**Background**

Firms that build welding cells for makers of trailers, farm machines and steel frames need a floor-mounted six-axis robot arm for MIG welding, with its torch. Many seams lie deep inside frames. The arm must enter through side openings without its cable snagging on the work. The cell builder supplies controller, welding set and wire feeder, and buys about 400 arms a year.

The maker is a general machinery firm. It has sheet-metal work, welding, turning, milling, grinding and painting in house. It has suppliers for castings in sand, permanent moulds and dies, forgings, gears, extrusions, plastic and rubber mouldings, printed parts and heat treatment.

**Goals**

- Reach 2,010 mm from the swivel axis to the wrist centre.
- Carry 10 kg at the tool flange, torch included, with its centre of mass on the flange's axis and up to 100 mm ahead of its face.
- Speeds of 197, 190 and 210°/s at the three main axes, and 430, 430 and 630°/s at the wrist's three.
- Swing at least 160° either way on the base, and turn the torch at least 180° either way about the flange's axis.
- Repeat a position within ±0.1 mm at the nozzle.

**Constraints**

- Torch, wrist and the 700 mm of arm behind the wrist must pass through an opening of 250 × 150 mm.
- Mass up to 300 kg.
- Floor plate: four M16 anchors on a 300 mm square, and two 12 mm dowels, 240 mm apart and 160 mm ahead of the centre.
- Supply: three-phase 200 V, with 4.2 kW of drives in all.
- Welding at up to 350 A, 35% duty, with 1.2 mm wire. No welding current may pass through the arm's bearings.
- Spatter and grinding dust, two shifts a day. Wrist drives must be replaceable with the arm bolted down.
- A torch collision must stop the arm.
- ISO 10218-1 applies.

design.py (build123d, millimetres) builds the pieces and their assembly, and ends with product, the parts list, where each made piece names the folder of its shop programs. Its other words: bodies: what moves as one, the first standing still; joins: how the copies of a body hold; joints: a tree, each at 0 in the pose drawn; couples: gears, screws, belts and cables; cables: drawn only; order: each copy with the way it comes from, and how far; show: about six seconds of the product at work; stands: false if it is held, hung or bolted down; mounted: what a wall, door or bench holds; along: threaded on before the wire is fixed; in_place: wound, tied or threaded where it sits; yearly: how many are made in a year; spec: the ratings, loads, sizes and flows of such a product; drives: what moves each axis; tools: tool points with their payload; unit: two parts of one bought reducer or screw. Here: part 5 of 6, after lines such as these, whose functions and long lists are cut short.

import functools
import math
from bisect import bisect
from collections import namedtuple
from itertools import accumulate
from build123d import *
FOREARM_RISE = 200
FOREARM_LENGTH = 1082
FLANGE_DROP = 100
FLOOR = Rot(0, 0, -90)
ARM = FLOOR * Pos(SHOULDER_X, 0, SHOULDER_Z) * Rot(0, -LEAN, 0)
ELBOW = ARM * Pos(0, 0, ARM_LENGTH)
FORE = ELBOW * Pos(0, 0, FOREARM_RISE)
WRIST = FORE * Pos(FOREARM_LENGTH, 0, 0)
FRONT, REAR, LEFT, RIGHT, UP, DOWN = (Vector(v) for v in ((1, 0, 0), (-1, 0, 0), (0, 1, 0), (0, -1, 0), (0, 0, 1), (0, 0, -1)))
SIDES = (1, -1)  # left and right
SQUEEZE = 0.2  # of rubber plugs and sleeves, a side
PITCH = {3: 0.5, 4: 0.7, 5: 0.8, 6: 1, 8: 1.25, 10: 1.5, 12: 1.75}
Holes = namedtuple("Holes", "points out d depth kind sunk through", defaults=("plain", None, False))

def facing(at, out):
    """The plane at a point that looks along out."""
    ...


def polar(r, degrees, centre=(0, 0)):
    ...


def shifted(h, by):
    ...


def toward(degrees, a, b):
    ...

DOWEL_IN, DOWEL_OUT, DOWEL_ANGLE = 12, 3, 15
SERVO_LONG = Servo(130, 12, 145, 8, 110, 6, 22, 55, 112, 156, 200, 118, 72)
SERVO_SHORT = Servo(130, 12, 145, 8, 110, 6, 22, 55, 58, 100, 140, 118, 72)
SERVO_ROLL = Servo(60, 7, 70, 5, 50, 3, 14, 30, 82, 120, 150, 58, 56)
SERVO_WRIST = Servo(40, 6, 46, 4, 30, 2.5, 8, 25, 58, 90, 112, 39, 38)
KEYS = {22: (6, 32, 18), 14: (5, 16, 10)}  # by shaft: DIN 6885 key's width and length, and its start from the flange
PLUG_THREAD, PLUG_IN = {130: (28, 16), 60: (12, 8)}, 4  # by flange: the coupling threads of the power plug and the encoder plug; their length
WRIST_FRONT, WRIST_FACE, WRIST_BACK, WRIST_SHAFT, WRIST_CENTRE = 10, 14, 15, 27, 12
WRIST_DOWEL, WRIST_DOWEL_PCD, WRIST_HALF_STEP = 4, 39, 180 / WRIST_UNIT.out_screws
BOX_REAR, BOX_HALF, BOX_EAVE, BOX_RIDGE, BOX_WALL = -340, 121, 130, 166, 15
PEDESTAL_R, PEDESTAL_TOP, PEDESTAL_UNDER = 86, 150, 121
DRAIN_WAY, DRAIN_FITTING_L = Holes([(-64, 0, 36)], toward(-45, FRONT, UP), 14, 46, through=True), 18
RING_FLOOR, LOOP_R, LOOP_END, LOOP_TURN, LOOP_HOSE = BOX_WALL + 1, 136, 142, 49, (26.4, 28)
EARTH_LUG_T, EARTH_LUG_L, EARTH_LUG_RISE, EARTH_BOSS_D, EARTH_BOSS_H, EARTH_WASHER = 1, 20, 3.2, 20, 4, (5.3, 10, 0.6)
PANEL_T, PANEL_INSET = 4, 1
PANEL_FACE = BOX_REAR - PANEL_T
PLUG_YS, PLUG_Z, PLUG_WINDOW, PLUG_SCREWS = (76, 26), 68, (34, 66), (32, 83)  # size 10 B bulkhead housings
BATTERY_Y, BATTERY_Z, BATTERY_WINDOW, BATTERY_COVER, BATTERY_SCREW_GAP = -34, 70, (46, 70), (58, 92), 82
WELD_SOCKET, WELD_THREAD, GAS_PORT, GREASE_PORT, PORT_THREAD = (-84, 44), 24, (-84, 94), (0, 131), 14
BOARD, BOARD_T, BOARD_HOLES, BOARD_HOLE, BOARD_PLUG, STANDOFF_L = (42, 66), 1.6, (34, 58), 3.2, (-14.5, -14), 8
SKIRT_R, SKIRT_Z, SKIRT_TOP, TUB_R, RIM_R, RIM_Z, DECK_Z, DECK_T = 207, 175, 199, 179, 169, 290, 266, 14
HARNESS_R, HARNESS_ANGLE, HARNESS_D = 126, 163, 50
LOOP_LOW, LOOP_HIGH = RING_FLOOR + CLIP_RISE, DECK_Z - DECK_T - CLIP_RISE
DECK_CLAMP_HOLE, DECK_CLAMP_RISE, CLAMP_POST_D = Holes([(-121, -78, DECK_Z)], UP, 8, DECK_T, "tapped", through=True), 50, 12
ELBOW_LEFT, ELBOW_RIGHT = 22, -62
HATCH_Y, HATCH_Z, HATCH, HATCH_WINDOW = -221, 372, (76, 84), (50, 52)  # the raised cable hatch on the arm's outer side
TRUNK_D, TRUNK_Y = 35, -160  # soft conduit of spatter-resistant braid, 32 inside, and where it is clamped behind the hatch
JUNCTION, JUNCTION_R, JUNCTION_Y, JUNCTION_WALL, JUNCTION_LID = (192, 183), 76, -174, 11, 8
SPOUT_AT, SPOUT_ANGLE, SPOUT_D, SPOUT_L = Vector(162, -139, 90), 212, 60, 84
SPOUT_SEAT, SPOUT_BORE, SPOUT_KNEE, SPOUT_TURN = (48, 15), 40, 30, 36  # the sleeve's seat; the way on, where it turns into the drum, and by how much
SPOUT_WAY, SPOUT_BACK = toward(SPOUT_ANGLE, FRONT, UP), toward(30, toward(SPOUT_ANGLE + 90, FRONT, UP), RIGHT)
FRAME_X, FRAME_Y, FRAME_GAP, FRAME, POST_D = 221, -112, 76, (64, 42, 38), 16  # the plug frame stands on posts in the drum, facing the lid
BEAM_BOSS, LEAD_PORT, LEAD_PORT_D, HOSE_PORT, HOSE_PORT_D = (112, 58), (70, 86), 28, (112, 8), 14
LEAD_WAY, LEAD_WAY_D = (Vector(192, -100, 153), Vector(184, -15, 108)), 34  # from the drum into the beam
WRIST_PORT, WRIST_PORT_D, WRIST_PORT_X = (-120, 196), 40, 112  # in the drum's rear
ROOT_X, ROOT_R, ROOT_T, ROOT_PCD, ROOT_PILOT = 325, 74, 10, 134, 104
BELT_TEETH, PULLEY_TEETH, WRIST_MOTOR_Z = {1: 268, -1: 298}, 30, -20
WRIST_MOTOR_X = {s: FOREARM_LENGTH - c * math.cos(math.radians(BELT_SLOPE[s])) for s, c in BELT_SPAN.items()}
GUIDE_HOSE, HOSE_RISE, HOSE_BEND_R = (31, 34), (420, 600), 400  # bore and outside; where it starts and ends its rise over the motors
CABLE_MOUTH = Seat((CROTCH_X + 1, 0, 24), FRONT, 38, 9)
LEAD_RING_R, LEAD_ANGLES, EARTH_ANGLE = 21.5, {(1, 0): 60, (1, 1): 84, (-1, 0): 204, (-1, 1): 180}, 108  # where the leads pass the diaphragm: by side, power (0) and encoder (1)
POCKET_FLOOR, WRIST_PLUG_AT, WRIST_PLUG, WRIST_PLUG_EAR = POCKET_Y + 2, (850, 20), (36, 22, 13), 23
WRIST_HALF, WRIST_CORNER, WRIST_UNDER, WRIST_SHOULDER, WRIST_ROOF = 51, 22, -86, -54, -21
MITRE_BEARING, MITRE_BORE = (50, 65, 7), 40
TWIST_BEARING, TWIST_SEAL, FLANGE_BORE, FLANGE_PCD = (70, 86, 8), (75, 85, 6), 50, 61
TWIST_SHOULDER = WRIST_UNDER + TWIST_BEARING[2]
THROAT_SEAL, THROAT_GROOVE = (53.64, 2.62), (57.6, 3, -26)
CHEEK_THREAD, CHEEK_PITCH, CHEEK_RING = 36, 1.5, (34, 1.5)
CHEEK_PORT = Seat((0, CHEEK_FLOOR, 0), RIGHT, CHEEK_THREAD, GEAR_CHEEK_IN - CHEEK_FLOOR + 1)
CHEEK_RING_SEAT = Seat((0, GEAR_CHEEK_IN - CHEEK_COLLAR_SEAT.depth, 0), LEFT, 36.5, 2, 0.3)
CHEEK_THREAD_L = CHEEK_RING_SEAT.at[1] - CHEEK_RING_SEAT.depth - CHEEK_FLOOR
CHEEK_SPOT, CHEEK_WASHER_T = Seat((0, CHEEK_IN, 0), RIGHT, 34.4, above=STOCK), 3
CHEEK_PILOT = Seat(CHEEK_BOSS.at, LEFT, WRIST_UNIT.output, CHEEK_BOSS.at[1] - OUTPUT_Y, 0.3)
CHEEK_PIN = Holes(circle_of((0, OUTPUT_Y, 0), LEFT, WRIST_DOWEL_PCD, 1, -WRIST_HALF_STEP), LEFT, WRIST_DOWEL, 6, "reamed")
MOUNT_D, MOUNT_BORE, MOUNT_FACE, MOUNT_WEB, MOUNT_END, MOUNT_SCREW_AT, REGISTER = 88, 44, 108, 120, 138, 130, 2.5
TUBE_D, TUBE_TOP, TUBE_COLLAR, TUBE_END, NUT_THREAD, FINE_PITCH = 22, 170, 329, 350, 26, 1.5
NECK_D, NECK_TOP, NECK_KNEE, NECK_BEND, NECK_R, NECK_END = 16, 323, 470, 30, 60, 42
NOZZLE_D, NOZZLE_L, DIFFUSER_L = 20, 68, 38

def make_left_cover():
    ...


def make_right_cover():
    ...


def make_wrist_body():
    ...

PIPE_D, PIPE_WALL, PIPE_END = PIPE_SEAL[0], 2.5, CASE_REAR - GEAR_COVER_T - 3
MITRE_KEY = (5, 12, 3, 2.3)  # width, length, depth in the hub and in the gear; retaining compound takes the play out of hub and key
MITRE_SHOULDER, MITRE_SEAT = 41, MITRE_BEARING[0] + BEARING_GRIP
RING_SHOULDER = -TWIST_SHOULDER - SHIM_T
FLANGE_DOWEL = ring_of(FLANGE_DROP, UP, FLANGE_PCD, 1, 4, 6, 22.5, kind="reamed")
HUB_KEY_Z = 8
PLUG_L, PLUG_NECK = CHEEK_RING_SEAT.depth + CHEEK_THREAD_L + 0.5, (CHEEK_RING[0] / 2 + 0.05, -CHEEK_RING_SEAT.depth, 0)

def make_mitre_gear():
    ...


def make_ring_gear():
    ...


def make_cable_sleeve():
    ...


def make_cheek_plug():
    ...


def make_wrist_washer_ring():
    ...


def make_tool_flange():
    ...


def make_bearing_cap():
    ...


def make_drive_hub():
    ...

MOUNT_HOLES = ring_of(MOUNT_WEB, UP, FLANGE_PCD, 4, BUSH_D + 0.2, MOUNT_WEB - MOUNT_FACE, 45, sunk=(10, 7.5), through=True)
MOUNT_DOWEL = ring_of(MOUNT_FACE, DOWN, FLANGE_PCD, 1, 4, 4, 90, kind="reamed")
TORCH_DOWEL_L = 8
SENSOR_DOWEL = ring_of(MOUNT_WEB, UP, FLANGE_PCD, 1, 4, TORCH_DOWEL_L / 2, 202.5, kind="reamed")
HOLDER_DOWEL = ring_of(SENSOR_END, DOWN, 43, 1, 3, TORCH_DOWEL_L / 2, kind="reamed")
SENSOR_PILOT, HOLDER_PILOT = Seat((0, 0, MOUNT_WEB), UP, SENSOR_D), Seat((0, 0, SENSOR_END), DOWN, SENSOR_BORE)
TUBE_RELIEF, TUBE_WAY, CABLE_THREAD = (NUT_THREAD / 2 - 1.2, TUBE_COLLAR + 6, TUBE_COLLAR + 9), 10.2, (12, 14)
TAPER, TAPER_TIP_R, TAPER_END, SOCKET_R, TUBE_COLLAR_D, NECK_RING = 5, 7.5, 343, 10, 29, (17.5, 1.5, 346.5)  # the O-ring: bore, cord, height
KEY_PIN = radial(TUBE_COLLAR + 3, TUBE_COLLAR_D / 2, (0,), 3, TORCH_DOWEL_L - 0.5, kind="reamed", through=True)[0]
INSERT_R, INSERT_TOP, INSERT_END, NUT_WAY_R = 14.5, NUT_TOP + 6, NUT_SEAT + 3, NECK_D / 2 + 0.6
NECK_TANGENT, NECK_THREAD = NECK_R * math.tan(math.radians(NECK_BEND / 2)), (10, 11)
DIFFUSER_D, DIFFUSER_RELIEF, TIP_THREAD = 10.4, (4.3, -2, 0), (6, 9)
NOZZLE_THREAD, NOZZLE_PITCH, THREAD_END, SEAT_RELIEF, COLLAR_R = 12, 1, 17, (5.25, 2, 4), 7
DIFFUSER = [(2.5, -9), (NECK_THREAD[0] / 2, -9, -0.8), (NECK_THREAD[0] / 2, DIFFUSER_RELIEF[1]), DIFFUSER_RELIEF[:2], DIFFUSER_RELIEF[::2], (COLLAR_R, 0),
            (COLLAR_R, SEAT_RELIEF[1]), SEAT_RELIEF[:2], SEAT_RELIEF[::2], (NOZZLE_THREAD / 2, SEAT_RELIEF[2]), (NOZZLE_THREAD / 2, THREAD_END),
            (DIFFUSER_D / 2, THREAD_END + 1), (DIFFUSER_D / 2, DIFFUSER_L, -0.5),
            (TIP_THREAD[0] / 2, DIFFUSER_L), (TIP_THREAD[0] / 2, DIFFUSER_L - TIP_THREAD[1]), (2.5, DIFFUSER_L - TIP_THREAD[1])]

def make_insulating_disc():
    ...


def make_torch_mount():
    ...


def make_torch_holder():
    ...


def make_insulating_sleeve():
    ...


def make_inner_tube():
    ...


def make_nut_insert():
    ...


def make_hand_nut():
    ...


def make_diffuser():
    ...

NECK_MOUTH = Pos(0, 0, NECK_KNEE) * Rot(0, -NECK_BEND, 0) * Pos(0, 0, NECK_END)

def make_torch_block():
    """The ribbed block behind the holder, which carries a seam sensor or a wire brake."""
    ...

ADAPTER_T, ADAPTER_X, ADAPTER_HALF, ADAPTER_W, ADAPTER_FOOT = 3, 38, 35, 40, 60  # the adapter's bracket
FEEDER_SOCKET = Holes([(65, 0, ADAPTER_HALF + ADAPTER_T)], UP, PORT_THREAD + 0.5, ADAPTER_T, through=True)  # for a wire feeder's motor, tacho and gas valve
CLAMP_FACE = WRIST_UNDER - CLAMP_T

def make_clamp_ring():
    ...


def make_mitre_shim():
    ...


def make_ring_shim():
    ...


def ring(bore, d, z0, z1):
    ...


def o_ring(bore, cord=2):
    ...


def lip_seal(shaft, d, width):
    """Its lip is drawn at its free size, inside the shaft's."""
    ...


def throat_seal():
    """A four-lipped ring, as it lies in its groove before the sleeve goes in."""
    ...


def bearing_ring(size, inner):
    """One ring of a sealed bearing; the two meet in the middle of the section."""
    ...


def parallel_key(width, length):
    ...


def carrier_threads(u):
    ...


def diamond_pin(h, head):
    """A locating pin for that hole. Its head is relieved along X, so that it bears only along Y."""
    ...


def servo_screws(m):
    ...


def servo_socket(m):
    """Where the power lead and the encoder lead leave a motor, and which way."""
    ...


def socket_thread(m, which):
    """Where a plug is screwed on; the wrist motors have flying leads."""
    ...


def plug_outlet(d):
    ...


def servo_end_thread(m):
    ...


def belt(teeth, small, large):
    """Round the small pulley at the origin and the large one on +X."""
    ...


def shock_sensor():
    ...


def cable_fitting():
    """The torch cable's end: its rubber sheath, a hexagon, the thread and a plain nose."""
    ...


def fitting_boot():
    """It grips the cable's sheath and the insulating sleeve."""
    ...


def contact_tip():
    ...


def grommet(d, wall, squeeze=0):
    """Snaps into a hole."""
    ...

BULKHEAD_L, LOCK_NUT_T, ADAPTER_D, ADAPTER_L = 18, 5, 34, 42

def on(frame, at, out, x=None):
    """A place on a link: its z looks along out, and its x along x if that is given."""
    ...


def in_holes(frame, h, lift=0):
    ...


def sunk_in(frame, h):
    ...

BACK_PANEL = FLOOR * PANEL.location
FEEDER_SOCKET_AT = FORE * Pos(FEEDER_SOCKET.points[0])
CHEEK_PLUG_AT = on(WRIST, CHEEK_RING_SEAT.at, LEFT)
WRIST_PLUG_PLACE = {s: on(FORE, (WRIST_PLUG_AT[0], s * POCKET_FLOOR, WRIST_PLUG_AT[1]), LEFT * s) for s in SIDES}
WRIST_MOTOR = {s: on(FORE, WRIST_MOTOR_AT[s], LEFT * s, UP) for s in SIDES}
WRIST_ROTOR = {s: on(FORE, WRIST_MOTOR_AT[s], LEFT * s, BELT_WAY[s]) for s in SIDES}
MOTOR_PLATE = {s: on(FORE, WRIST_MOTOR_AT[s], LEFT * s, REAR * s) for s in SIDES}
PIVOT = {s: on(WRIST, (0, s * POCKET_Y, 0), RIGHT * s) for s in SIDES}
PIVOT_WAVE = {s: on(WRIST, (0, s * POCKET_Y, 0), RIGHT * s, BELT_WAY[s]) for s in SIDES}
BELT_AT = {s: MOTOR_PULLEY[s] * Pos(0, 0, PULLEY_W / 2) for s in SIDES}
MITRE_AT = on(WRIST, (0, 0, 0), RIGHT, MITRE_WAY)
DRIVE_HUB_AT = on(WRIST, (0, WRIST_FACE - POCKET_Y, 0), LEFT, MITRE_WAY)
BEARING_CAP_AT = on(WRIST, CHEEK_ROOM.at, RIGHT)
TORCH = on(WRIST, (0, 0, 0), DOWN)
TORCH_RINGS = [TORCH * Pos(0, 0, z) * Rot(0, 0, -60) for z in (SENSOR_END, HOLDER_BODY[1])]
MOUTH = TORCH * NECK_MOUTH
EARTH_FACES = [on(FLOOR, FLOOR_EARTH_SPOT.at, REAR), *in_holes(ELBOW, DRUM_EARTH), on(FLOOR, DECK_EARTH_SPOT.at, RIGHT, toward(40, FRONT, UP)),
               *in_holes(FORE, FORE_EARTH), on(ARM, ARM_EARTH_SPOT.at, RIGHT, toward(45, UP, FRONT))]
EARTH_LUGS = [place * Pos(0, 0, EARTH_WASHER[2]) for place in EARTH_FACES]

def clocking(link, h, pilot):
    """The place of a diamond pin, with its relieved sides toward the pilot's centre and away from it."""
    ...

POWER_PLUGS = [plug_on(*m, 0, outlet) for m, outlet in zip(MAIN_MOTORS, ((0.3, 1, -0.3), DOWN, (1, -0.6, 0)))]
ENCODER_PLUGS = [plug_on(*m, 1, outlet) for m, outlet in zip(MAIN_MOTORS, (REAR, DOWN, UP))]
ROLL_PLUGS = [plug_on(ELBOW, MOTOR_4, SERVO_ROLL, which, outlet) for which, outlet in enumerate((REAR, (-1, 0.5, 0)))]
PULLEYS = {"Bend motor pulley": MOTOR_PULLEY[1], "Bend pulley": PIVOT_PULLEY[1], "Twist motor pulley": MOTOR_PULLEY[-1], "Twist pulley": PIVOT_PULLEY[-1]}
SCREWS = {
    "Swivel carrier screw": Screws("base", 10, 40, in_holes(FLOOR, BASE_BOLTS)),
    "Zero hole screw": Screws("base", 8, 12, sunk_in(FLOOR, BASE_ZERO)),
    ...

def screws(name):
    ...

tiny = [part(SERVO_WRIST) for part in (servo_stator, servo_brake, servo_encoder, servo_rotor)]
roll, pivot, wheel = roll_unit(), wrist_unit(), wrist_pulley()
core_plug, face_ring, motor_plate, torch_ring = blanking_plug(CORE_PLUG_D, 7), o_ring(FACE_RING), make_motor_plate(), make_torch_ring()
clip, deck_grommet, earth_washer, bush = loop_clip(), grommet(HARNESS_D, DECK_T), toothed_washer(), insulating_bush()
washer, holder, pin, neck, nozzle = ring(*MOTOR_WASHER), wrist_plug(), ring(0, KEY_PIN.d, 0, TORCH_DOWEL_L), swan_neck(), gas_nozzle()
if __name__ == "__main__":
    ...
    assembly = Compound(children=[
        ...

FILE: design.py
        on(FORE, CABLE_MOUTH.at, FRONT) * grommet(CABLE_MOUTH.d, CABLE_MOUTH.depth, SQUEEZE),  # Mouth grommet-1
        FORE * make_left_cover(),  # Left cover-1
        FORE * make_right_cover(),  # Right cover-1
        *[MOTOR_PLATE[s] * motor_plate for s in SIDES],  # Motor plate
        *[WRIST_PLUG_PLACE[s] * holder for s in SIDES],  # Wrist plug
        WRIST_MOTOR[1] * tiny[0],  # Bend motor stator-1
        WRIST_MOTOR[1] * tiny[1],  # Bend motor brake-1
        WRIST_MOTOR[1] * tiny[2],  # Bend motor encoder-1
        WRIST_ROTOR[1] * tiny[3],  # Bend motor rotor-1
        WRIST_MOTOR[-1] * tiny[0],  # Twist motor stator-1
        WRIST_MOTOR[-1] * tiny[1],  # Twist motor brake-1
        WRIST_MOTOR[-1] * tiny[2],  # Twist motor encoder-1
        WRIST_ROTOR[-1] * tiny[3],  # Twist motor rotor-1
        *[place * wheel for place in PULLEYS.values()],  # Pulley
        BELT_AT[1] * belt(BELT_TEETH[1], PULLEY_TEETH, PULLEY_TEETH),  # Bend belt-1
        BELT_AT[-1] * belt(BELT_TEETH[-1], PULLEY_TEETH, PULLEY_TEETH),  # Twist belt-1
        PIVOT[1] * pivot[0],  # Bend reducer housing-1
        PIVOT[1] * pivot[1],  # Bend reducer output-1
        PIVOT_WAVE[1] * pivot[2],  # Bend wave generator-1
        PIVOT[-1] * pivot[0],  # Twist reducer housing-1
        DRIVE_HUB_AT * Pos(0, 0, -WRIST_FACE) * Rot(0, 0, WRIST_HALF_STEP) * pivot[1],  # Twist reducer output-1
        PIVOT_WAVE[-1] * pivot[2],  # Twist wave generator-1
        WRIST * make_wrist_body(),  # Wrist body-1
        clocking(WRIST, CHEEK_PIN, CHEEK_PILOT) * diamond_pin(CHEEK_PIN, DOWEL_OUT),  # Wrist dowel-1
        on(WRIST, CHEEK_SPOT.at, RIGHT) * make_wrist_washer_ring(),  # Wrist washer ring-1
        CHEEK_PLUG_AT * make_cheek_plug(),  # Cheek plug-1
        CHEEK_PLUG_AT * Pos(0, 0, -CHEEK_RING_SEAT.depth / 2) * o_ring(*CHEEK_RING),  # Cheek O-ring-1
        BEARING_CAP_AT * make_bearing_cap(),  # Bearing cap-1
        BEARING_CAP_AT * make_mitre_shim(),  # Mitre shim-1
        MITRE_AT * Pos(0, 0, MITRE_SHOULDER) * bearing_ring(MITRE_BEARING, True),  # Mitre bearing inner ring-1
        MITRE_AT * Pos(0, 0, MITRE_SHOULDER) * bearing_ring(MITRE_BEARING, False),  # Mitre bearing outer ring-1
        MITRE_AT * make_mitre_gear(),  # Mitre gear-1
        DRIVE_HUB_AT * make_drive_hub(),  # Drive hub-1
        DRIVE_HUB_AT * Pos(MITRE_BORE / 2 - MITRE_KEY[2], 0, HUB_KEY_Z) * parallel_key(*MITRE_KEY[:2]),  # Hub key-1
        TORCH * make_ring_gear(),  # Ring gear-1
        TORCH * make_cable_sleeve(),  # Cable sleeve-1
        WRIST * Pos(0, 0, THROAT_GROOVE[2] + THROAT_GROOVE[1] / 2) * throat_seal(),  # Throat seal-1
        TORCH * Pos(0, 0, RING_SHOULDER) * make_ring_shim(),  # Ring shim-1
        TORCH * Pos(0, 0, -TWIST_SHOULDER) * bearing_ring(TWIST_BEARING, True),  # Flange bearing inner ring-1
        TORCH * Pos(0, 0, -TWIST_SHOULDER) * bearing_ring(TWIST_BEARING, False),  # Flange bearing outer ring-1
        WRIST * make_clamp_ring(),  # Clamp ring-1
        WRIST * Pos(0, 0, CLAMP_FACE) * lip_seal(*TWIST_SEAL),  # Flange seal-1
        TORCH * make_tool_flange(),  # Tool flange-1
        TORCH * Pos(FLANGE_DOWEL.points[0] + DOWN * FLANGE_DOWEL.depth) * ring(0, 4, 0, 10),  # Flange dowel-1
        TORCH * make_insulating_disc(),  # Insulating disc-1
        in_holes(TORCH, MOUNT_DOWEL, -MOUNT_DOWEL.depth)[0] * ring(0, MOUNT_DOWEL.d, 0, TORCH_DOWEL_L),  # Mount dowel-1
        TORCH * make_torch_mount(),  # Torch mount-1
        *[place * bush for place in sunk_in(TORCH, MOUNT_HOLES)],  # Insulating bush
        TORCH * shock_sensor(),  # Shock sensor-1
        clocking(TORCH, SENSOR_DOWEL, SENSOR_PILOT) * diamond_pin(SENSOR_DOWEL, DOWEL_OUT),  # Sensor dowel-1
        clocking(TORCH, HOLDER_DOWEL, HOLDER_PILOT) * diamond_pin(HOLDER_DOWEL, DOWEL_OUT),  # Holder dowel-1
        TORCH * make_torch_holder(),  # Torch holder-1
        *[place * torch_ring for place in TORCH_RINGS],  # Torch ring
        TORCH * make_torch_block(),  # Torch block-1
        TORCH * make_insulating_sleeve(),  # Insulating sleeve-1
        TORCH * make_inner_tube(),  # Inner tube-1
        TORCH * cable_fitting(),  # Cable fitting-1
        TORCH * fitting_boot(),  # Fitting boot-1
        in_holes(TORCH, KEY_PIN, -TORCH_DOWEL_L)[0] * pin,  # Key pin-1
        TORCH * neck[0],  # Swan neck-1
        TORCH * neck[1],  # Neck insulation-1
        TORCH * neck[2],  # Neck jacket-1
        TORCH * neck[3],  # Ferrule-1
        TORCH * Pos(0, 0, NECK_RING[2]) * o_ring(*NECK_RING[:2]),  # Neck O-ring-1
        TORCH * make_nut_insert(),  # Nut insert-1
        TORCH * make_hand_nut(),  # Hand nut-1
        MOUTH * make_diffuser(),  # Diffuser-1
        MOUTH * contact_tip(),  # Contact tip-1
        MOUTH * nozzle[0],  # Nozzle-1
        MOUTH * nozzle[1],  # Nozzle bush-1
        MOUTH * nozzle[2],  # Nozzle thread-1
        *screws("Swivel carrier screw"),  # Swivel carrier screw
        *screws("Zero hole screw"),  # Zero hole screw
        *screws("Swivel stop screw"),  # Swivel stop screw
        *screws("Earth screw"),  # Earth screw
        *screws("Earth lug screw"),  # Earth lug screw
        *screws("Clip screw"),  # Clip screw
        *screws("Panel screw"),  # Panel screw
        *screws("Connector screw"),  # Connector screw
        *screws("Battery cover screw"),  # Battery cover screw
        *screws("Board screw"),  # Board screw
        *screws("Swivel case screw"),  # Swivel case screw
        *screws("Swivel motor screw"),  # Swivel motor screw
        *screws("Swivel gear screw"),  # Swivel gear screw
        *screws("Shoulder case screw"),  # Shoulder case screw
        *screws("Shoulder motor screw"),  # Shoulder motor screw
        *screws("Shoulder gear screw"),  # Shoulder gear screw
        *screws("Deck earth screw"),  # Deck earth screw
        *screws("Loop clamp screw"),  # Loop clamp screw
        *screws("Turret grease screw"),  # Turret grease screw
        *screws("Bracket screw"),  # Bracket screw
        *screws("Shoulder carrier screw"),  # Shoulder carrier screw
        *screws("Elbow carrier screw"),  # Elbow carrier screw
        *screws("Cap screw"),  # Cap screw
        *screws("Zero plate screw"),  # Zero plate screw
        *screws("Rating plate screw"),  # Rating plate screw
        *screws("Arm plug screw"),  # Arm plug screw
        *screws("Trunk clamp screw"),  # Trunk clamp screw
        *screws("Arm earth screw"),  # Arm earth screw
        *screws("Elbow stop screw"),  # Elbow stop screw
        *screws("Elbow grease screw"),  # Elbow grease screw
        *screws("Spout screw"),  # Spout screw
        *screws("Elbow case screw"),  # Elbow case screw
        *screws("Elbow motor screw"),  # Elbow motor screw
        *screws("Elbow gear screw"),  # Elbow gear screw
        *screws("Roll unit screw"),  # Roll unit screw
        *screws("Nose ring screw"),  # Nose ring screw
        *screws("Tube retainer screw"),  # Tube retainer screw
        *screws("Roll motor screw"),  # Roll motor screw
        *screws("Pulley end screw"),  # Pulley end screw
        *screws("Drive tube screw"),  # Drive tube screw
        *screws("Roll pulley screw"),  # Roll pulley screw
        *screws("Gear cover screw"),  # Gear cover screw
        *screws("Adapter screw"),  # Adapter screw
        *screws("Guard screw"),  # Guard screw
        *screws("Lid screw"),  # Lid screw
        *screws("Plug frame screw"),  # Plug frame screw
        *screws("Drum earth screw"),  # Drum earth screw
        *screws("Roll flange screw"),  # Roll flange screw
        *screws("Roll grease screw"),  # Roll grease screw
        *screws("Retainer screw"),  # Retainer screw
        *screws("Wrist plug screw"),  # Wrist plug screw
        *screws("Forearm screw"),  # Forearm screw
        *screws("Forearm earth screw"),  # Forearm earth screw
        *screws("Forearm plug screw"),  # Forearm plug screw
        *screws("Bend unit screw"),  # Bend unit screw
        *screws("Twist unit screw"),  # Twist unit screw
        *screws("Bend motor screw"),  # Bend motor screw
        *screws("Twist motor screw"),  # Twist motor screw
        *screws("Motor plate screw"),  # Motor plate screw
        *screws("Forearm cover screw"),  # Forearm cover screw
        *screws("Wrist screw"),  # Wrist screw
        *screws("Bearing cap screw"),  # Bearing cap screw
        *screws("Clamp ring screw"),  # Clamp ring screw
        *screws("Wrist grease screw"),  # Wrist grease screw
        *screws("Drive hub screw"),  # Drive hub screw
        *screws("Tool flange screw"),  # Tool flange screw
        *screws("Torch mount screw"),  # Torch mount screw
        *screws("Fitting lock screw"),  # Fitting lock screw
        *screws("Sensor set screw"),  # Sensor set screw
        *screws("Holder set screw"),  # Holder set screw
        *screws("Ring set screw"),  # Ring set screw
        *screws("Sleeve set screw"),  # Sleeve set screw
        *screws("Block screw"),  # Block screw
        *screws("Bend motor pulley set screw"),  # Bend motor pulley set screw
        *screws("Bend pulley set screw"),  # Bend pulley set screw
        *screws("Twist motor pulley set screw"),  # Twist motor pulley set screw
        *screws("Twist pulley set screw"),  # Twist pulley set screw
    ])


# ================================================================ product
def spot(place, point=(0, 0, 0)):
    return [round(v, 3) for v in (place * Pos(point)).position]


def way(place, direction=UP):
    return [round(v, 6) for v in (place * Pos(direction)).position - place.position]


def threads(*features, pitch=None):
    return [{"male": False, "d": h.d, "pitch": pitch or PITCH[h.d], "from": list(Vector(p)), "to": list(Vector(p) - h.out * h.depth)} for h in features
            for p in h.points]


def axial_thread(male, d, pitch, z0, z1):
    return [{"male": male, "d": d, "pitch": pitch, "from": [0, 0, z0], "to": [0, 0, z1]}]


def made(name, material, finish, **more):
    return {name: {"folder": name.lower().replace(" ", "_"), "material": material, "finish": finish, **more}}


def bought(name, sold_as, material, finish, grams, **more):
    return {name: {"bought": sold_as, "material": material, "finish": finish, "grams": grams, **more}}


def servo_pieces(axis, m, sold_as, grams):
    sold_as += ", 200 V, with shaft seal, 24 V brake and 17-bit absolute encoder"
    return {**bought(f"{axis} motor stator", sold_as, "electrical steel", "black paint", round(0.55 * grams),
                     **({"threads": threads(servo_screws(m))} if m.square <= SERVO_ROLL.square else {})),
            **bought(f"{axis} motor brake", sold_as, "steel", "black paint", round(0.22 * grams), threads=threads(*socket_thread(m, 0), pitch=1)),
            **bought(f"{axis} motor encoder", sold_as, "aluminium", "black paint", round(0.03 * grams), threads=threads(*socket_thread(m, 1), pitch=1)),
            **bought(f"{axis} motor rotor", sold_as, "steel", "bright steel", round(0.2 * grams),
                     **({"threads": threads(servo_end_thread(m))} if m.shaft in KEYS else {}))}


def cycloid_pieces(axis, u, sold_as, grams):
    return {**bought(f"{axis} reducer case", sold_as, "bearing steel", "grey steel", round(0.38 * grams)),
            **bought(f"{axis} reducer carrier", sold_as, "bearing steel", "bright steel", round(0.62 * grams), threads=threads(carrier_threads(u))),
            **bought(f"{axis} input gear", sold_as, "alloy steel", "bright steel", 340)}


def wave_pieces(axis, sold_as, grams, out_threads, in_threads=()):
    return {**bought(f"{axis} reducer housing", sold_as, "alloy steel", "grey steel", round(0.42 * grams)),
            **bought(f"{axis} reducer output", sold_as, "bearing steel", "bright steel", round(0.38 * grams), threads=threads(out_threads)),
            **bought(f"{axis} wave generator", sold_as, "alloy steel", "bright steel", round(0.2 * grams), threads=threads(*in_threads))}


def bearing_pieces(name, sold_as, grams):
    return {f"{name} {which} ring": {"bought": sold_as, "material": "bearing steel", "finish": "bright steel", "grams": grams / 2} for which in ("inner",
            "outer")}


def one(*names):
    return [n if n[-1].isdigit() else f"{n}-1" for n in names]


def many(name, count=None, first=1):
    return [f"{name}-{k}" for k in range(first, (count or len(SCREWS[name].places)) + 1)]


def motor_case(axis):
    return one(f"{axis} motor stator", f"{axis} motor brake", f"{axis} motor encoder")


def motor(axis):
    return motor_case(axis) + one(f"{axis} motor rotor")


def rings(name):
    return one(f"{name} inner ring", f"{name} outer ring")


def put(copies, frame=None, direction=UP, travel=60):
    return {"put": one(copies) if isinstance(copies, str) else copies, **({"from": way(frame, direction), "travel": travel} if frame else {})}


def screw_in(name, beyond=4):
    """One step for each way from which the screws of a set come."""
    steps = {}
    for copy, place in zip(many(name), SCREWS[name].places):
        steps.setdefault(tuple(round(v, 3) for v in way(place)), put([], place, UP, SCREWS[name].length + beyond))["put"].append(copy)
    return list(steps.values())


def screw_in_beside(name, lift, ways):
    """Screws that come in from the side before they go down their holes."""
    return [{"put": [copy], "path": [way(place, UP * lift), side]} for copy, place, side in zip(many(name), SCREWS[name].places, ways)]


def group(name, steps, frame, direction, travel):
    return [{"group": name, "steps": steps}, put([f"@{name}"], frame, direction, travel)]


def stretched(copy):
    return {"put": one(copy), "in_place": "opened"}  # a rubber ring is stretched or folded into its groove


def earth(number, screw_name, travel):
    place = EARTH_FACES[number - 1]
    return [put(f"Toothed washer-{number}", place, UP, travel), put(f"Earth lug-{number}", place, UP, travel), *screw_in(screw_name)]


def main_drive(axis, number, reducer, motor_at, o_ring_copy, under_barrel=False):
    """A cycloidal reducer from one side of its housing, and from the other its motor, with the input gear already keyed and screwed on."""
    drive = group(f"{axis} motor", [put(motor(axis)), put(f"Motor key-{number}", motor_at, FRONT, 15), put(f"{axis} input gear", motor_at, UP, 50),
                                    *screw_in(f"{axis} gear screw"), stretched(f"Motor O-ring-{number}")], motor_at, DOWN, 90)
    plug = put(f"Power plug-{number}", POWER_PLUGS[number - 1], UP, 8)
    if under_barrel:
        drive[1] = {"put": drive[1]["put"], "path": [way(FLOOR, v) for v in (UP * 40, REAR * 34, UP * 40, REAR * 30, UP * 350)]}
        plug = {"put": plug["put"], "path": [way(POWER_PLUGS[0], UP * 10), way(FLOOR, (18, 68, 15)), way(FLOOR, UP * 350)]}
    return [*group(f"{axis} reducer", [put(one(f"{axis} reducer case", f"{axis} reducer carrier")), stretched(o_ring_copy)], reducer, UP, 130),
            *screw_in(f"{axis} case screw"), *drive, *screw_in(f"{axis} motor screw"),
            plug, put(f"Encoder plug-{number}", ENCODER_PLUGS[number - 1], UP, 8)]


def wave(axis):
    return one(f"{axis} reducer housing", f"{axis} reducer output", f"{axis} wave generator")


def belt_drive(axis, side, number):
    return [*group(f"{axis} motor", [put(motor(axis)), put(f"Motor plate-{number}", WRIST_MOTOR[side], UP, 30), *screw_in(f"{axis} motor screw"),
                                     put(f"Pulley-{2 * number - 1}", WRIST_MOTOR[side], UP, 25), *screw_in(f"{axis} motor pulley set screw")],
                   WRIST_MOTOR[side], UP, 140)]


def hinge(name, parent, child, place, direction=UP, span=None):
    return {"name": name, "type": "hinge", "on": parent, "moves": child, "at": spot(place), "axis": way(place, direction), **({"range": span} if span else {})}


LINKS = {"base": FLOOR, "turret": FLOOR, "lower arm": ARM, "elbow housing": ELBOW, "forearm": FORE, "wrist": WRIST, "flange": WRIST}


def cable(d, *stations, finish="black rubber"):
    """Through stations of (link, point, heading), in that link's frame."""
    return {"d": d, "finish": finish, "through": [[link, spot(LINKS[link], at),
                                                   way(LINKS[link], Vector(heading).normalized())] for link, at, heading in stations]}


def lane(route, across, above):
    """The stations of one cable in a bundle; those of the route also say which way is across."""
    return [(link, Vector(at) + side * across + Vector(heading).normalized().cross(side) * above, heading) for link, at, heading, side in route]


def station(link, place, at, heading):
    """A station that is given in the frame of a piece on that link."""
    local = LINKS[link].inverse() * place
    return link, spot(local, at), way(local, heading)


def at_plug(link, place, m, which):
    """The last station of a motor's power lead (0) or encoder lead (1)."""
    return station(link, place, plug_outlet(PLUG_THREAD[m.square][which]), REAR)


WHITE, BLACK, IRON, DUCTILE, CAST, BAR = "white paint", "black paint", "cast iron", "ductile iron", "aluminium A356", "aluminium 6061-T6"
GEAR_STEEL, HARD_PLATE, BRASS, PHENOLIC = "case-hardening steel 16MnCr5", "wear steel 450 HB", "brass C360", "phenolic laminate"
DIFFUSER_THREADS = [*axial_thread(True, NECK_THREAD[0], NOZZLE_PITCH, DIFFUSER[0][1], DIFFUSER_RELIEF[1]),
                    *axial_thread(True, NOZZLE_THREAD, NOZZLE_PITCH, THREAD_END, SEAT_RELIEF[2])]
NECK_UNIT = "robot MIG torch neck, 350 A air-cooled, 30 degrees, insulated in a steel jacket, with keyed taper"
NOZZLE_UNIT = "MIG gas nozzle 20 x 68, with ceramic insulator and brass thread M12 x 1"
ROLL_SET = "strain wave reducer, large-bore set 32 without output bearing, with FKM input seal, 50 to 1, 43 N m, bore 57"
REDUCER_SCREWS = [name for name in SCREWS if name.endswith(("carrier screw", "case screw", "unit screw", "Wrist screw", "hub screw", "Roll flange screw"))]
RATIO = {"swivel": 121, "shoulder": 121, "elbow": 105, "roll": 50, "bend": 80, "twist": 50}
MOVING = {
    "turret": [*one("Turret", "Swivel reducer case", "Shoulder reducer case", "Deck clamp", "Earth lug-3", "Toothed washer-3", "Lifting bracket"),
               *many("Loop clamp", 2), *many("Deck grommet", 2),
               *many("Shoulder buffer", 2), *many("Bracket dowel", 2), *many("Power plug", 2), *many("Encoder plug", 2),
               *motor_case("Swivel"), *motor_case("Shoulder"), *many("Motor O-ring", 2), *many("Reducer O-ring", 2)],
    "swivel rotor": one("Swivel motor rotor", "Swivel input gear", "Motor key-1"),
    "shoulder rotor": one("Shoulder motor rotor", "Shoulder input gear", "Motor key-2"),
    "lower arm": [*one("Lower arm", "Shoulder reducer carrier", "Elbow reducer carrier", "Shoulder cap", "Elbow cap", "Hatch cover", "Zero plate", "Rating plate",
                       "Elbow stop", "Shoulder washer ring", "Elbow washer ring", "Trunk clamp", "Lower edge trim", "Upper edge trim", "Earth lug-5",
                       "Toothed washer-5", "Carrier dowel-2", "Elbow dowel"),
                  *many("Grease plug", 2), *many("Core plug", 2), *many("Carrier O-ring", 3, 2)],
    "elbow housing": [*one("Elbow housing", "Elbow reducer case", "Elbow O-ring", "Motor O-ring-3", "Junction lid", "Harness sleeve", "Plug frame",
                           "Core plug-3", "Motor guard", "Tube bearing outer ring", "Roll reducer housing", "Gear cover", "Pipe seal", "Guard pad", "Guard nut",
                           "Lead grommet", "Hose grommet", "Drum grommet", "Adapter bracket", "Torch adapter", "Panel nut-2", "Earth lug-2",
                           "Feeder socket", "Port nut-3", "Power plug-3", "Encoder plug-3", "Roll belt", "Roll bearing outer ring", "Nose ring", "Nose seal",
                           "Roll input seal", "Roll O-ring", "Tube retainer", "Toothed washer-2", "Roll plug", "Roll encoder plug"),
                      *many("Motor washer", 4),
                      *motor_case("Elbow"), *motor_case("Roll")],
    "elbow rotor": one("Elbow motor rotor", "Elbow input gear", "Motor key-3"),
    "roll rotor": one("Roll motor rotor", "Pulley key", "Roll motor pulley", "Pulley washer"),
    "roll input": one("Roll pulley", "Drive tube", "Tube seal", "Tube bearing inner ring", "Roll wave generator"),
    "forearm": [*one("Forearm", "Roll reducer output", "Roll flange", "Guide pipe", "Left cover", "Right cover", "Bend reducer housing",
                     "Twist reducer housing", "Bend belt", "Twist belt", "Earth lug-4", "Roll bearing inner ring", "Bearing retainer", "Toothed washer-4",
                     "Root diaphragm", "Guide hose", "Mouth grommet"),
                *many("Motor plate", 2), *many("Wrist plug", 2), *motor_case("Bend"), *motor_case("Twist")],
    "bend rotor": one("Bend motor rotor", "Pulley-1"),
    "bend input": one("Bend wave generator", "Pulley-2"),
    "twist rotor": one("Twist motor rotor", "Pulley-3"),
    "twist input": one("Twist wave generator", "Pulley-4"),
    "wrist": one("Wrist body", "Bend reducer output", "Cheek plug", "Bearing cap", "Mitre bearing outer ring", "Flange bearing outer ring", "Clamp ring",
                 "Flange seal", "Mitre shim", "Throat seal", "Cheek O-ring", "Wrist dowel", "Wrist washer ring"),
    "mitre gear": one("Mitre gear", "Mitre bearing inner ring", "Drive hub", "Hub key", "Twist reducer output"),
    "flange": [*one("Tool flange", "Ring gear", "Cable sleeve", "Flange bearing inner ring", "Flange dowel", "Torch mount", "Shock sensor", "Torch holder",
                    "Torch block", "Insulating sleeve", "Inner tube", "Cable fitting", "Fitting boot", "Ring shim", "Sensor dowel", "Holder dowel", "Key pin",
                    "Swan neck", "Neck insulation", "Neck jacket", "Ferrule", "Neck O-ring", "Nut insert", "Hand nut", "Diffuser", "Contact tip", "Nozzle bush",
                    "Nozzle thread", "Nozzle", "Insulating disc", "Mount dowel"), *many("Torch ring", 2), *many("Insulating bush", 4)],
}


# The cabinet holds the drives and the 24 V supply. Its two-channel stop circuit has the drives brake at peak torque, then cuts their contactor and the brake rail, so that all six brakes close.
# Rails and where they go
#   X1, 3 x 200 V from one drive an axis, with earth and each brake's switched 24 V (0.5 A on axes 1 to 3, 0.3 A on 4 to 6):
#       axis 1, 6.9 A (17 A peak), and axis 2, 17 A (42 A peak), by their own leads; axis 3, 6.9 A (17 A), by its own trunk, and axis 4, 2.8 A (9 A), and axes 5 and 6, 1.6 A (6 A), by the wrist's trunk, both to the plug frame in the junction drum.
#   X2, 5 V at 0.15 A and one serial pair an encoder: axes 1 and 2 by their own leads, the rest by the signal trunk.
#   3.6 V at 0.2 mA from the battery board, through X2's battery pair, keeps the six encoders' turn counts.
#   X2 and the feeder's trunk carry 24 V at 4 A, a tacho pair and a valve's pair to the feeder socket behind the elbow, and 24 V at 10 mA for the shock sensor's break contact in the stop circuit.
#   Earth goes from X1 to a screw of its own in base, turret and lower arm, by the wrist's trunk to one in the elbow housing and the forearm, and in each motor's lead to that motor.
#   Welding current, to 350 A at 35% duty in two cables of 25 mm2, and shielding gas go uncut from the panel to the torch adapter. The wire enters the adapter from a feeder behind it, and the torch cable
#       takes all three to the torch. Wire feeder, gas valve and work lead belong to the welding set, outside the robot.
def swivel_loop(side):
    """Forward round the pedestal, up through the whole height of the ring space, back under the deck, and up through it."""
    def at(link, angle, z, onward, rising=0, r=LOOP_R):
        out = toward(side * angle, FRONT, LEFT)
        return link, out * r + UP * z, toward(rising, UP.cross(out) * side * onward, UP), out
    legs, bend = (LOOP_END, (LOOP_END + LOOP_TURN) / 2, LOOP_TURN), (LOOP_HIGH - LOOP_LOW) / 2
    return [*(at("base", a, LOOP_LOW, -1) for a in legs), at("base", LOOP_TURN - math.degrees(bend / LOOP_R), LOOP_LOW + bend, 1, 90),
            *(at("turret", a, LOOP_HIGH, 1) for a in legs[::-1]), at("turret", HARNESS_ANGLE + 2, DECK_Z - DECK_T / 2, 1, 62, HARNESS_R)]


def bundle(side, *stations):
    """A route that carries the way across from station to station without twist."""
    route, before = [], None
    for link, at, heading in stations:
        ahead = Vector(way(LINKS[link], Vector(heading).normalized()))
        side = Vector(way(LINKS[link], side)) if before is None else side - (before + ahead) * (side.dot(ahead) / (1 + before.dot(ahead)))
        side, before = (side - ahead * side.dot(ahead)).normalized(), ahead
        route.append((link, at, heading, Vector(way(LINKS[link].inverse(), side))))
    return route


# Two rolling loops in the ring space let the turret swivel; one rolls up as the other unrolls. Each lies in a spring hose of flat steel strip that is clamped to base and turret,
# and turns on a radius of 100: nine diameters of the thickest cable. The cables take 25.4 of the hose's 26.4.
LEFT_LOOP, RIGHT_LOOP = (swivel_loop(s) for s in SIDES)
# The arm's six cables take 30 of the conduit's 32. It is clamped on the deck, behind the hatch and in the spout, and swings freely beside shoulder and elbow,
# with 820 between the first two clamps and 760 between the last two
ARM_TRUNK = bundle(REAR, ("turret", shifted(DECK_CLAMP_HOLE, DECK_CLAMP_RISE)[0], RIGHT), ("turret", (-95, -218, 311), (0.32, -0.92, 0.24)),
                   ("turret", (-35, -308, 392), (0.52, -0.26, 0.81)), ("turret", (38, -283, 504), (0.48, 0.58, 0.66)),
                   ("lower arm", (-1, -196, 155), (0.26, 0.51, 0.82)), ("lower arm", (8, -155, 266), (-0.08, 0.08, 1)), ("lower arm", (0, TRUNK_Y, HATCH_Z), UP),
                   ("lower arm", (3, -157, 416), (0.12, 0.05, 1)), ("lower arm", (-3, -194, 524), (-0.29, -0.61, 0.74)),
                   ("lower arm", (-55, -238, 583), (-0.76, -0.25, 0.6)), ("lower arm", (-114, -241, 686), (-0.09, 0.15, 1)),
                   ("lower arm", (-73, -218, 791), (0.73, 0.22, 0.65)), ("elbow housing", (45, -179, 62), (0.88, 0.44, -0.18)),
                   ("elbow housing", SPOUT_AT, -SPOUT_WAY), ("elbow housing", SPOUT_AT - SPOUT_WAY * SPOUT_SEAT[1], -SPOUT_WAY),
                   ("elbow housing", (198, SPOUT_AT.Y, 132), -toward(SPOUT_ANGLE + SPOUT_TURN, FRONT, UP)))
ROUND_LUG = bundle(REAR, ("turret", (-104, 30, 284), (0.1, 1, 0)), ("turret", (-50, 128, 283), (1, 0.25, 0)), ("turret", (26, 122, 330), (0.45, 0.1, 1)))
BOX_MOUTH, FRAME_REAR = -200, FRAME_X - FRAME[1] / 2
BEAM_WAY = [("elbow housing", (FRAME_REAR + 8, FRAME_Y, 166), (-0.3, 1, -0.5), FRONT),
            ("elbow housing", (189, -62, 133), LEAD_WAY[1] - LEAD_WAY[0], FRONT), ("elbow housing", (160, -18, 90), (-0.85, 0.1, -0.5), LEFT)]
OUT_OF_BEAM = [*BEAM_WAY, ("elbow housing", (104, -18, 84), REAR, LEFT), ("elbow housing", (LEAD_PORT[0], 16, LEAD_PORT[1]), LEFT, FRONT)]
OUT_OF_DRUM = [("elbow housing", (FRAME_REAR, FRAME_Y - 15, 198), REAR, UP), ("elbow housing", (WRIST_PORT_X + 4, *WRIST_PORT), REAR, UP)]
ACROSS_DRUM = [("elbow housing", (150, WRIST_PORT[0] - 4, WRIST_PORT[1]), (-1, 0.2, 0), UP), OUT_OF_DRUM[1]]
ROUND_COVER = [*OUT_OF_DRUM, ("elbow housing", (PIPE_END, *WRIST_PORT), REAR, UP), ("elbow housing", (42, WRIST_PORT[0] / 2, 198), LEFT, UP),
               ("elbow housing", (PIPE_END, 0, FOREARM_RISE), FRONT, UP)]
THROUGH_FOREARM = bundle(UP, ("forearm", (ROOT_X, 0, 0), FRONT), ("forearm", (HOSE_RISE[0] - 30, 0, 0), FRONT),
                         ("forearm", (HOSE_RISE[1] + 30, 0, CABLE_MOUTH.at[2]), FRONT), ("forearm", Vector(CABLE_MOUTH.at) + FRONT * 20, FRONT),
                         ("forearm", (FOREARM_LENGTH - 68, 0, 44), FRONT), ("wrist", (0, 0, WRIST_ROOF - 3), DOWN))

def from_plug(number, y, z):
    """A contact of X1 or X2."""
    return "base", (PANEL_FACE + 18, y - PLUG_YS[number], PLUG_Z + z), FRONT


def from_bulkhead(place, y=0):
    return "base", (PANEL_FACE + BULKHEAD_L, y - place[0], place[1]), FRONT


def at_frame(x, y):
    return "elbow housing", (FRAME_X + x, y, JUNCTION[1] - FRAME[0] / 2), (0.3, 0, 1)


def through_diaphragm(angle):
    return [("forearm", (x, *polar(LEAD_RING_R, angle)), FRONT) for x in (ROOT_X - 30, ROOT_X + 15)]


def to_pocket(side, along, height, y):
    """Out of the forearm's hollow above a wrist motor, and forward under the side cover."""
    x = WRIST_MOTOR_X[side] + along
    return [("forearm", (x, side * 56, height), LEFT * side), ("forearm", (x + 26, side * y, height - 3), FRONT)]


def at_wrist_plug(side, which, y):
    return "forearm", (WRIST_PLUG_AT[0] - WRIST_PLUG[0] / 2, side * y, WRIST_PLUG_AT[1] + (which - 0.5) * WRIST_PLUG[1] / 2), FRONT


def wrist_leads(side, which, across, above):
    """The harness's lead runs beside the guide hose to the plug; the motor's own lead runs under the hose, and is long enough to be drawn out with the motor."""
    at, _ = servo_socket(SERVO_WRIST)[which]
    height, x, aside = 23 + 7 * which, WRIST_MOTOR_X[side], -11 * which
    return [cable(5, *lane(ROUND_COVER, across, above), *through_diaphragm(LEAD_ANGLES[side, which]), ("forearm", (540, side * 30, height), FRONT),
                  ("forearm", (x - 30, side * 32, height), FRONT), *to_pocket(side, 5, height, 71), at_wrist_plug(side, which, 71)),
            cable(5, station("forearm", WRIST_MOTOR[side], at + UP * 5, UP), ("forearm", (x + aside, -side * 10 if which else side * 18, 3), LEFT * side),
                  *[("forearm", (x + aside, side * 14, 3), LEFT * side)] * which, *to_pocket(side, -3, height, 77), at_wrist_plug(side, which, 77))]


def spiral(link, start, end, radius, turns):
    """The stations of a self-retracting length of hose."""
    axis = Vector(end) - Vector(start)
    plane = facing(start, axis.normalized())
    return [(link, plane.origin + axis * (k / (4 * turns)) + toward(90 * k, plane.x_dir, plane.y_dir) * radius,
             toward(90 * k + 90, plane.x_dir, plane.y_dir) * 2 * math.pi * radius + axis / turns) for k in range(4 * turns + 1)]


def at_adapter(behind):
    return "elbow housing", (ADAPTER_X - behind, -ADAPTER_D / 2, FOREARM_RISE), LEFT


def at_lug(link, k):
    return station(link, EARTH_LUGS[k], (-EARTH_LUG_L, 0, EARTH_LUG_RISE), FRONT)


def in_neck(height):
    """A station on the line of the nozzle, measured from the neck's end."""
    return "flange", spot(WRIST.inverse() * MOUTH, (0, 0, height)), way(WRIST.inverse() * MOUTH)


EARTH = "green plastic"
HOSE_SPIRAL = ((-122, -8, 410), (-44, -26, 484), 24, 7)  # behind motor 2 the gas hose is coiled, and gives 900 more as the arm leans forward
CABLES = [
    cable(11, from_plug(0, 0, -16), *lane(LEFT_LOOP, *polar(7.1, 166)), *lane(ARM_TRUNK, *polar(9.4, 190)), at_frame(-14, -130)),  # the wrist's trunk
    cable(8, from_plug(0, 0, 0), *lane(LEFT_LOOP, *polar(8.6, 90)), *lane(ARM_TRUNK, *polar(11, 65)), at_frame(-9, -146)),  # motor 3's trunk
    cable(10, from_plug(1, 0, -16), *lane(RIGHT_LOOP, *polar(7.7, -37)), *lane(ARM_TRUNK, *polar(10, 120)), at_frame(-6, -138)),  # signal trunk
    cable(7, from_plug(1, 0, 0), *lane(RIGHT_LOOP, *polar(9.2, 24)), *lane(ARM_TRUNK, *polar(1, 87)), at_frame(-16, -140)),  # the feeder's trunk
    cable(11, from_bulkhead(WELD_SOCKET, -6), *lane(LEFT_LOOP, *polar(7.1, 270)), *lane(ARM_TRUNK, *polar(9.4, 267)),
          *lane(ACROSS_DRUM, -8, -2), at_adapter(7)),  # welding cables
    cable(11, from_bulkhead(WELD_SOCKET, 6), *lane(LEFT_LOOP, *polar(7.1, 14)), *lane(ARM_TRUNK, *polar(9.4, 344)),
          *lane(ACROSS_DRUM, -1, -11), at_adapter(19)),
    *(cable(LOOP_HOSE[1], *lane(loop[:-1], 0, 0), finish="bright steel") for loop in (LEFT_LOOP, RIGHT_LOOP)),  # the loops' spring hoses
    cable(TRUNK_D, *lane(ARM_TRUNK[:-1], 0, 0)),  # the conduit
    cable(8, from_plug(0, -6, 14), *lane(RIGHT_LOOP, *polar(8.7, 164)), *lane(ROUND_LUG[:2], -8, 4), ("turret", (60, 92, 312), (0.9, -0.5, 0.25)),
          at_plug("turret", POWER_PLUGS[0], SERVO_SHORT, 0)),  # motor 1
    cable(6, from_plug(1, -6, 14), *lane(RIGHT_LOOP, *polar(9.7, 210)), ("turret", (-112, -36, 360), (0, -0.1, 1)),
          at_plug("turret", ENCODER_PLUGS[0], SERVO_SHORT, 1)),  # encoder 1, arched clear of the lifting bracket
    cable(11, from_plug(0, 6, 14), *lane(RIGHT_LOOP, *polar(7.2, 90)), *lane(ROUND_LUG, 3, 5), at_plug("turret", POWER_PLUGS[1], SERVO_LONG, 0)),  # motor 2
    cable(6, from_plug(1, 6, 14), *lane(RIGHT_LOOP, *polar(2.5, 210)), *lane(ROUND_LUG, -2, -4),
          ("turret", (56, 166, 400), (0.3, 0.5, 1)), at_plug("turret", ENCODER_PLUGS[1], SERVO_LONG, 1)),  # encoder 2
    cable(8, *lane(OUT_OF_BEAM, -6, 4), at_plug("elbow housing", POWER_PLUGS[2], SERVO_SHORT, 0)),  # motor 3
    cable(6, *lane(OUT_OF_BEAM, -5, -5), ("elbow housing", (66, 84, 80), (-0.15, 1, -0.15)), ("elbow housing", (20, 146, 60), (-0.95, 0.25, -0.1)),
          ("elbow housing", (-36, 150, 54), (-0.95, 0, -0.3)), at_plug("elbow housing", ENCODER_PLUGS[2], SERVO_SHORT, 1)),  # encoder 3
    cable(7, *lane(OUT_OF_BEAM, 5, 4), ("elbow housing", (104, 62, 88), (1, 0.55, 0.2)), ("elbow housing", (190, 112, 136), (0.85, 0.15, 0.4)),
          at_plug("elbow housing", ROLL_PLUGS[0], SERVO_ROLL, 0)),  # motor 4
    cable(5, *lane(OUT_OF_BEAM, 4, -4), ("elbow housing", (104, 68, 90), (1, 0.6, 0.2)), ("elbow housing", (192, 120, 136), (0.85, 0.25, 0.4)),
          ("elbow housing", (250, 128, 145), FRONT), at_plug("elbow housing", ROLL_PLUGS[1], SERVO_ROLL, 1)),  # encoder 4
    *wrist_leads(1, 0, 14.5, -1), *wrist_leads(1, 1, 13, 5.5), *wrist_leads(-1, 0, -8, 11), *wrist_leads(-1, 1, -3, 13.5),  # motors and encoders 5 and 6
    cable(6, *lane(ROUND_COVER[:3], 5, 2), ("elbow housing", (FEEDER_SOCKET.points[0][0], -40, 204), LEFT),
          station("elbow housing", FEEDER_SOCKET_AT, (0, 0, -BULKHEAD_L), UP)),  # feeder socket
    cable(18, ("elbow housing", (ADAPTER_X + BULKHEAD_L, 0, FOREARM_RISE), FRONT), *lane(THROUGH_FOREARM, 0, 0),
          ("flange", (0, 0, -FLANGE_DROP), DOWN)),  # torch cable
    cable(4, ("flange", (0, 0, -FLANGE_DROP), DOWN), ("flange", (0, 0, NECK_TANGENT - NECK_KNEE), DOWN), in_neck(NECK_TANGENT - NECK_END),
          in_neck(DIFFUSER_L - TIP_THREAD[1] + 2), finish="bright steel"),  # its wire liner
    cable(4, *lane(ROUND_COVER, 3, 13.5), *lane(THROUGH_FOREARM, 0, 12), ("flange", (0, -19, -MOUNT_WEB), DOWN)),  # shock sensor
    cable(8, from_bulkhead(GAS_PORT), *lane(RIGHT_LOOP, *polar(8.7, 256)), ("turret", (-126, -24, 340), (-0.1, 0, 1)),
          *spiral("turret", *HOSE_SPIRAL), ("lower arm", (-116, -16, 148), (-0.3, 0.2, 1)),
          ("lower arm", (-106, 40, 352), (0.18, 0.2, 1)), ("lower arm", (-24, 66, 570), (0.6, 0.1, 1)), ("elbow housing", (84, 66, -74), (0.5, -0.15, 0.85)),
          ("elbow housing", (HOSE_PORT[0], ELBOW_LEFT - 4, HOSE_PORT[1]), RIGHT),
          ("elbow housing", (132, -24, 44), (0.65, 0, 0.75)), *[(link, at, -Vector(heading)) for link, at, heading in lane(BEAM_WAY[:0:-1], 0, 11)],
          ("elbow housing", (182, -116, 176), (-0.3, -0.5, 0.8)), *lane(OUT_OF_DRUM[1:], 9, -8), at_adapter(30), finish="white plastic"),  # the white gas hose
    cable(8, ("base", (0, 0, PEDESTAL_UNDER - DRAIN_FITTING_L), DOWN), ("base", (-30, 0, 24), (-1, 0, -0.3)), ("base", DRAIN_WAY.points[0], -DRAIN_WAY.out),
          ("base", shifted(DRAIN_WAY, -DRAIN_WAY.depth)[0], -DRAIN_WAY.out), ("base", (BOX_MOUTH, -8, 122), (-1, 0, 0.15)),
          station("base", BACK_PANEL, (*GREASE_PORT, PANEL_T - BULKHEAD_L), UP), finish="white plastic"),  # grease drain of axis 1
    cable(4, ("base", (BOX_REAR + 12, BOARD_PLUG[0] - BATTERY_Y, BOARD_PLUG[1] + BATTERY_Z), FRONT), ("base", (BOX_REAR + 70, 30, 60), FRONT),
          ("base", (BOX_REAR + 100, 10, 88), (0, -0.6, 0.8)), ("base", (BOX_REAR + 70, -8, 104), REAR),
          ("base", (PANEL_FACE + 18, 10 - PLUG_YS[1], PLUG_Z + 26), REAR)),  # battery lead, long enough to draw the board out
    cable(5, ("base", (PANEL_FACE + 18, 10 - PLUG_YS[0], PLUG_Z - 27), FRONT), at_lug("base", 0), finish=EARTH),
    cable(4, ("elbow housing", (FRAME_REAR, FRAME_Y - 30, 210), REAR), ("elbow housing", (156, FRAME_Y - 16, 220), LEFT), at_lug("elbow housing", 1), finish=EARTH),
    cable(4, from_plug(0, 8, 28), *lane(LEFT_LOOP, *polar(10.6, 320)), *lane(ARM_TRUNK[:4], TRUNK_D / 2 + 5, 0), ("lower arm", (-28, -216, 170), (0.1, 0.3, 1)),
          at_lug("lower arm", 4), finish=EARTH),
    cable(4, from_plug(0, 0, 28), *lane(LEFT_LOOP, *polar(10.6, 220)), ("turret", (-100, -70, DECK_Z + 22), (0.15, -1, -0.3)),
          ("turret", (-50, -118, DECK_Z + 16), (1, -0.2, 0.1)), at_lug("turret", 2), finish=EARTH),
    cable(4, *lane(ROUND_COVER, 9, 10.5), *through_diaphragm(EARTH_ANGLE), ("forearm", (540, 25, 36), FRONT), ("forearm", (690, 27, 36), FRONT),
          to_pocket(1, -8, 35, 77)[0], ("forearm", (752, 76, 12), (1, 0, -0.6)), at_lug("forearm", 3), finish=EARTH),
]

product = {
    "name": "Six-axis hollow-wrist arc welding robot",
    "yearly": 400,
    "pieces": {
        **made("Base", IRON, WHITE), **made("Turret", DUCTILE, WHITE), **made("Lower arm", CAST, WHITE), **made("Elbow housing", CAST, WHITE),
               **made("Forearm", CAST, WHITE),
        **made("Wrist body", CAST, WHITE, threads=threads(Holes([CHEEK_PORT.at], RIGHT, CHEEK_THREAD, CHEEK_THREAD_L), pitch=CHEEK_PITCH)),
        **made("Left cover", CAST, WHITE), **made("Right cover", CAST, WHITE), **made("Gear cover", BAR, WHITE), **made("Junction lid", BAR, WHITE),
               **made("Roll flange", "steel C45", WHITE), **made("Clamp ring", BAR, WHITE),
        **made("Connector panel", "steel DC01", "zinc steel"), **made("Battery cover", "steel DC01", "zinc steel"), **made("Battery board", "FR4", "green"),
               **made("Motor plate", "steel DC01", "zinc steel"),
        **made("Lifting bracket", "mild steel S235", "#f5b400 paint"), **made("Motor guard", "mild steel S235", "black paint"),
               **made("Elbow stop", "mild steel S235", WHITE), **made("Swivel stop", "mild steel S235", WHITE), **made("Adapter bracket", "mild steel S235", "zinc steel"),
        **made("Shoulder cap", "aluminium 5052-H32", WHITE), **made("Elbow cap", "aluminium 5052-H32", WHITE),
               **made("Hatch cover", "aluminium 5052-H32", WHITE), **made("Zero plate", "aluminium 5052-H32", WHITE),
        **made("Shoulder washer ring", HARD_PLATE, "blackened steel"), **made("Elbow washer ring", HARD_PLATE, "blackened steel"),
        **made("Rating plate", "aluminium 5052-H32", "aluminium"), **made("Nose ring", "steel C45", WHITE), **made("Bearing retainer", "mild steel S235", "zinc steel"),
        **made("Mitre shim", "stainless steel 304", "bright steel"), **made("Ring shim", "stainless steel 304", "bright steel"),
        **made("Mitre gear", GEAR_STEEL, "bright steel"),
               **made("Ring gear", GEAR_STEEL, "bright steel"),
        **made("Drive tube", BAR, "aluminium"), **made("Guide pipe", "steel C45", "blackened steel"), **made("Bearing cap", BAR, "aluminium"),
               **made("Drive hub", "alloy steel 42CrMo4", "bright steel"),
        **made("Tool flange", "alloy steel 42CrMo4", "blackened steel"), **made("Cable sleeve", "stainless steel 304", "bright steel"),
        **made("Torch mount", BAR, BLACK), **made("Torch holder", BAR, BLACK),
               **made("Torch ring", BAR, WHITE), **made("Torch block", BAR, "grey paint"),
        **made("Insulating sleeve", PHENOLIC, "black plastic"),
               **made("Inner tube", BRASS, "brass", threads=axial_thread(True, NUT_THREAD, FINE_PITCH, TUBE_RELIEF[2], TUBE_END)),
        **made("Hand nut", PHENOLIC, "black plastic"),
        **made("Nut insert", BRASS, "brass", threads=axial_thread(False, NUT_THREAD, FINE_PITCH, INSERT_TOP, TUBE_END + 2)),
        **made("Diffuser", BRASS, "brass", threads=DIFFUSER_THREADS),
        **made("Insulating disc", PHENOLIC, WHITE), **made("Tube retainer", "mild steel S235", "zinc steel"),
        **made("Root diaphragm", "rubber NBR", "black rubber"), **made("Wrist washer ring", "alloy steel 42CrMo4", "blackened steel"),
        **made("Cheek plug", BAR, WHITE, threads=axial_thread(True, CHEEK_THREAD, CHEEK_PITCH, PLUG_NECK[1], -PLUG_L)),
        **bought("Swan neck", NECK_UNIT, "copper", "copper", 125,
                 threads=threads(Holes([NECK_MOUTH.position], Vector(way(NECK_MOUTH)), *NECK_THREAD), pitch=NOZZLE_PITCH)),
        **bought("Neck insulation", NECK_UNIT, "glass-fibre silicone", "black plastic", 9), **bought("Neck jacket", NECK_UNIT, "stainless steel", "blackened steel", 43),
        **bought("Ferrule", NECK_UNIT, "brass", "brass", 52),
        **bought("Nozzle", NOZZLE_UNIT, "copper", "nickel", 55), **bought("Nozzle bush", NOZZLE_UNIT, "ceramic", "black ceramic", 8),
        **bought("Nozzle thread", NOZZLE_UNIT, "brass", "brass", 7, threads=axial_thread(False, NOZZLE_THREAD, NOZZLE_PITCH, SEAT_RELIEF[1], THREAD_END)),
        **servo_pieces("Swivel", SERVO_SHORT, "AC servo motor 130 mm, 850 W, 5.39 N m, to 4500 rpm", 7000),
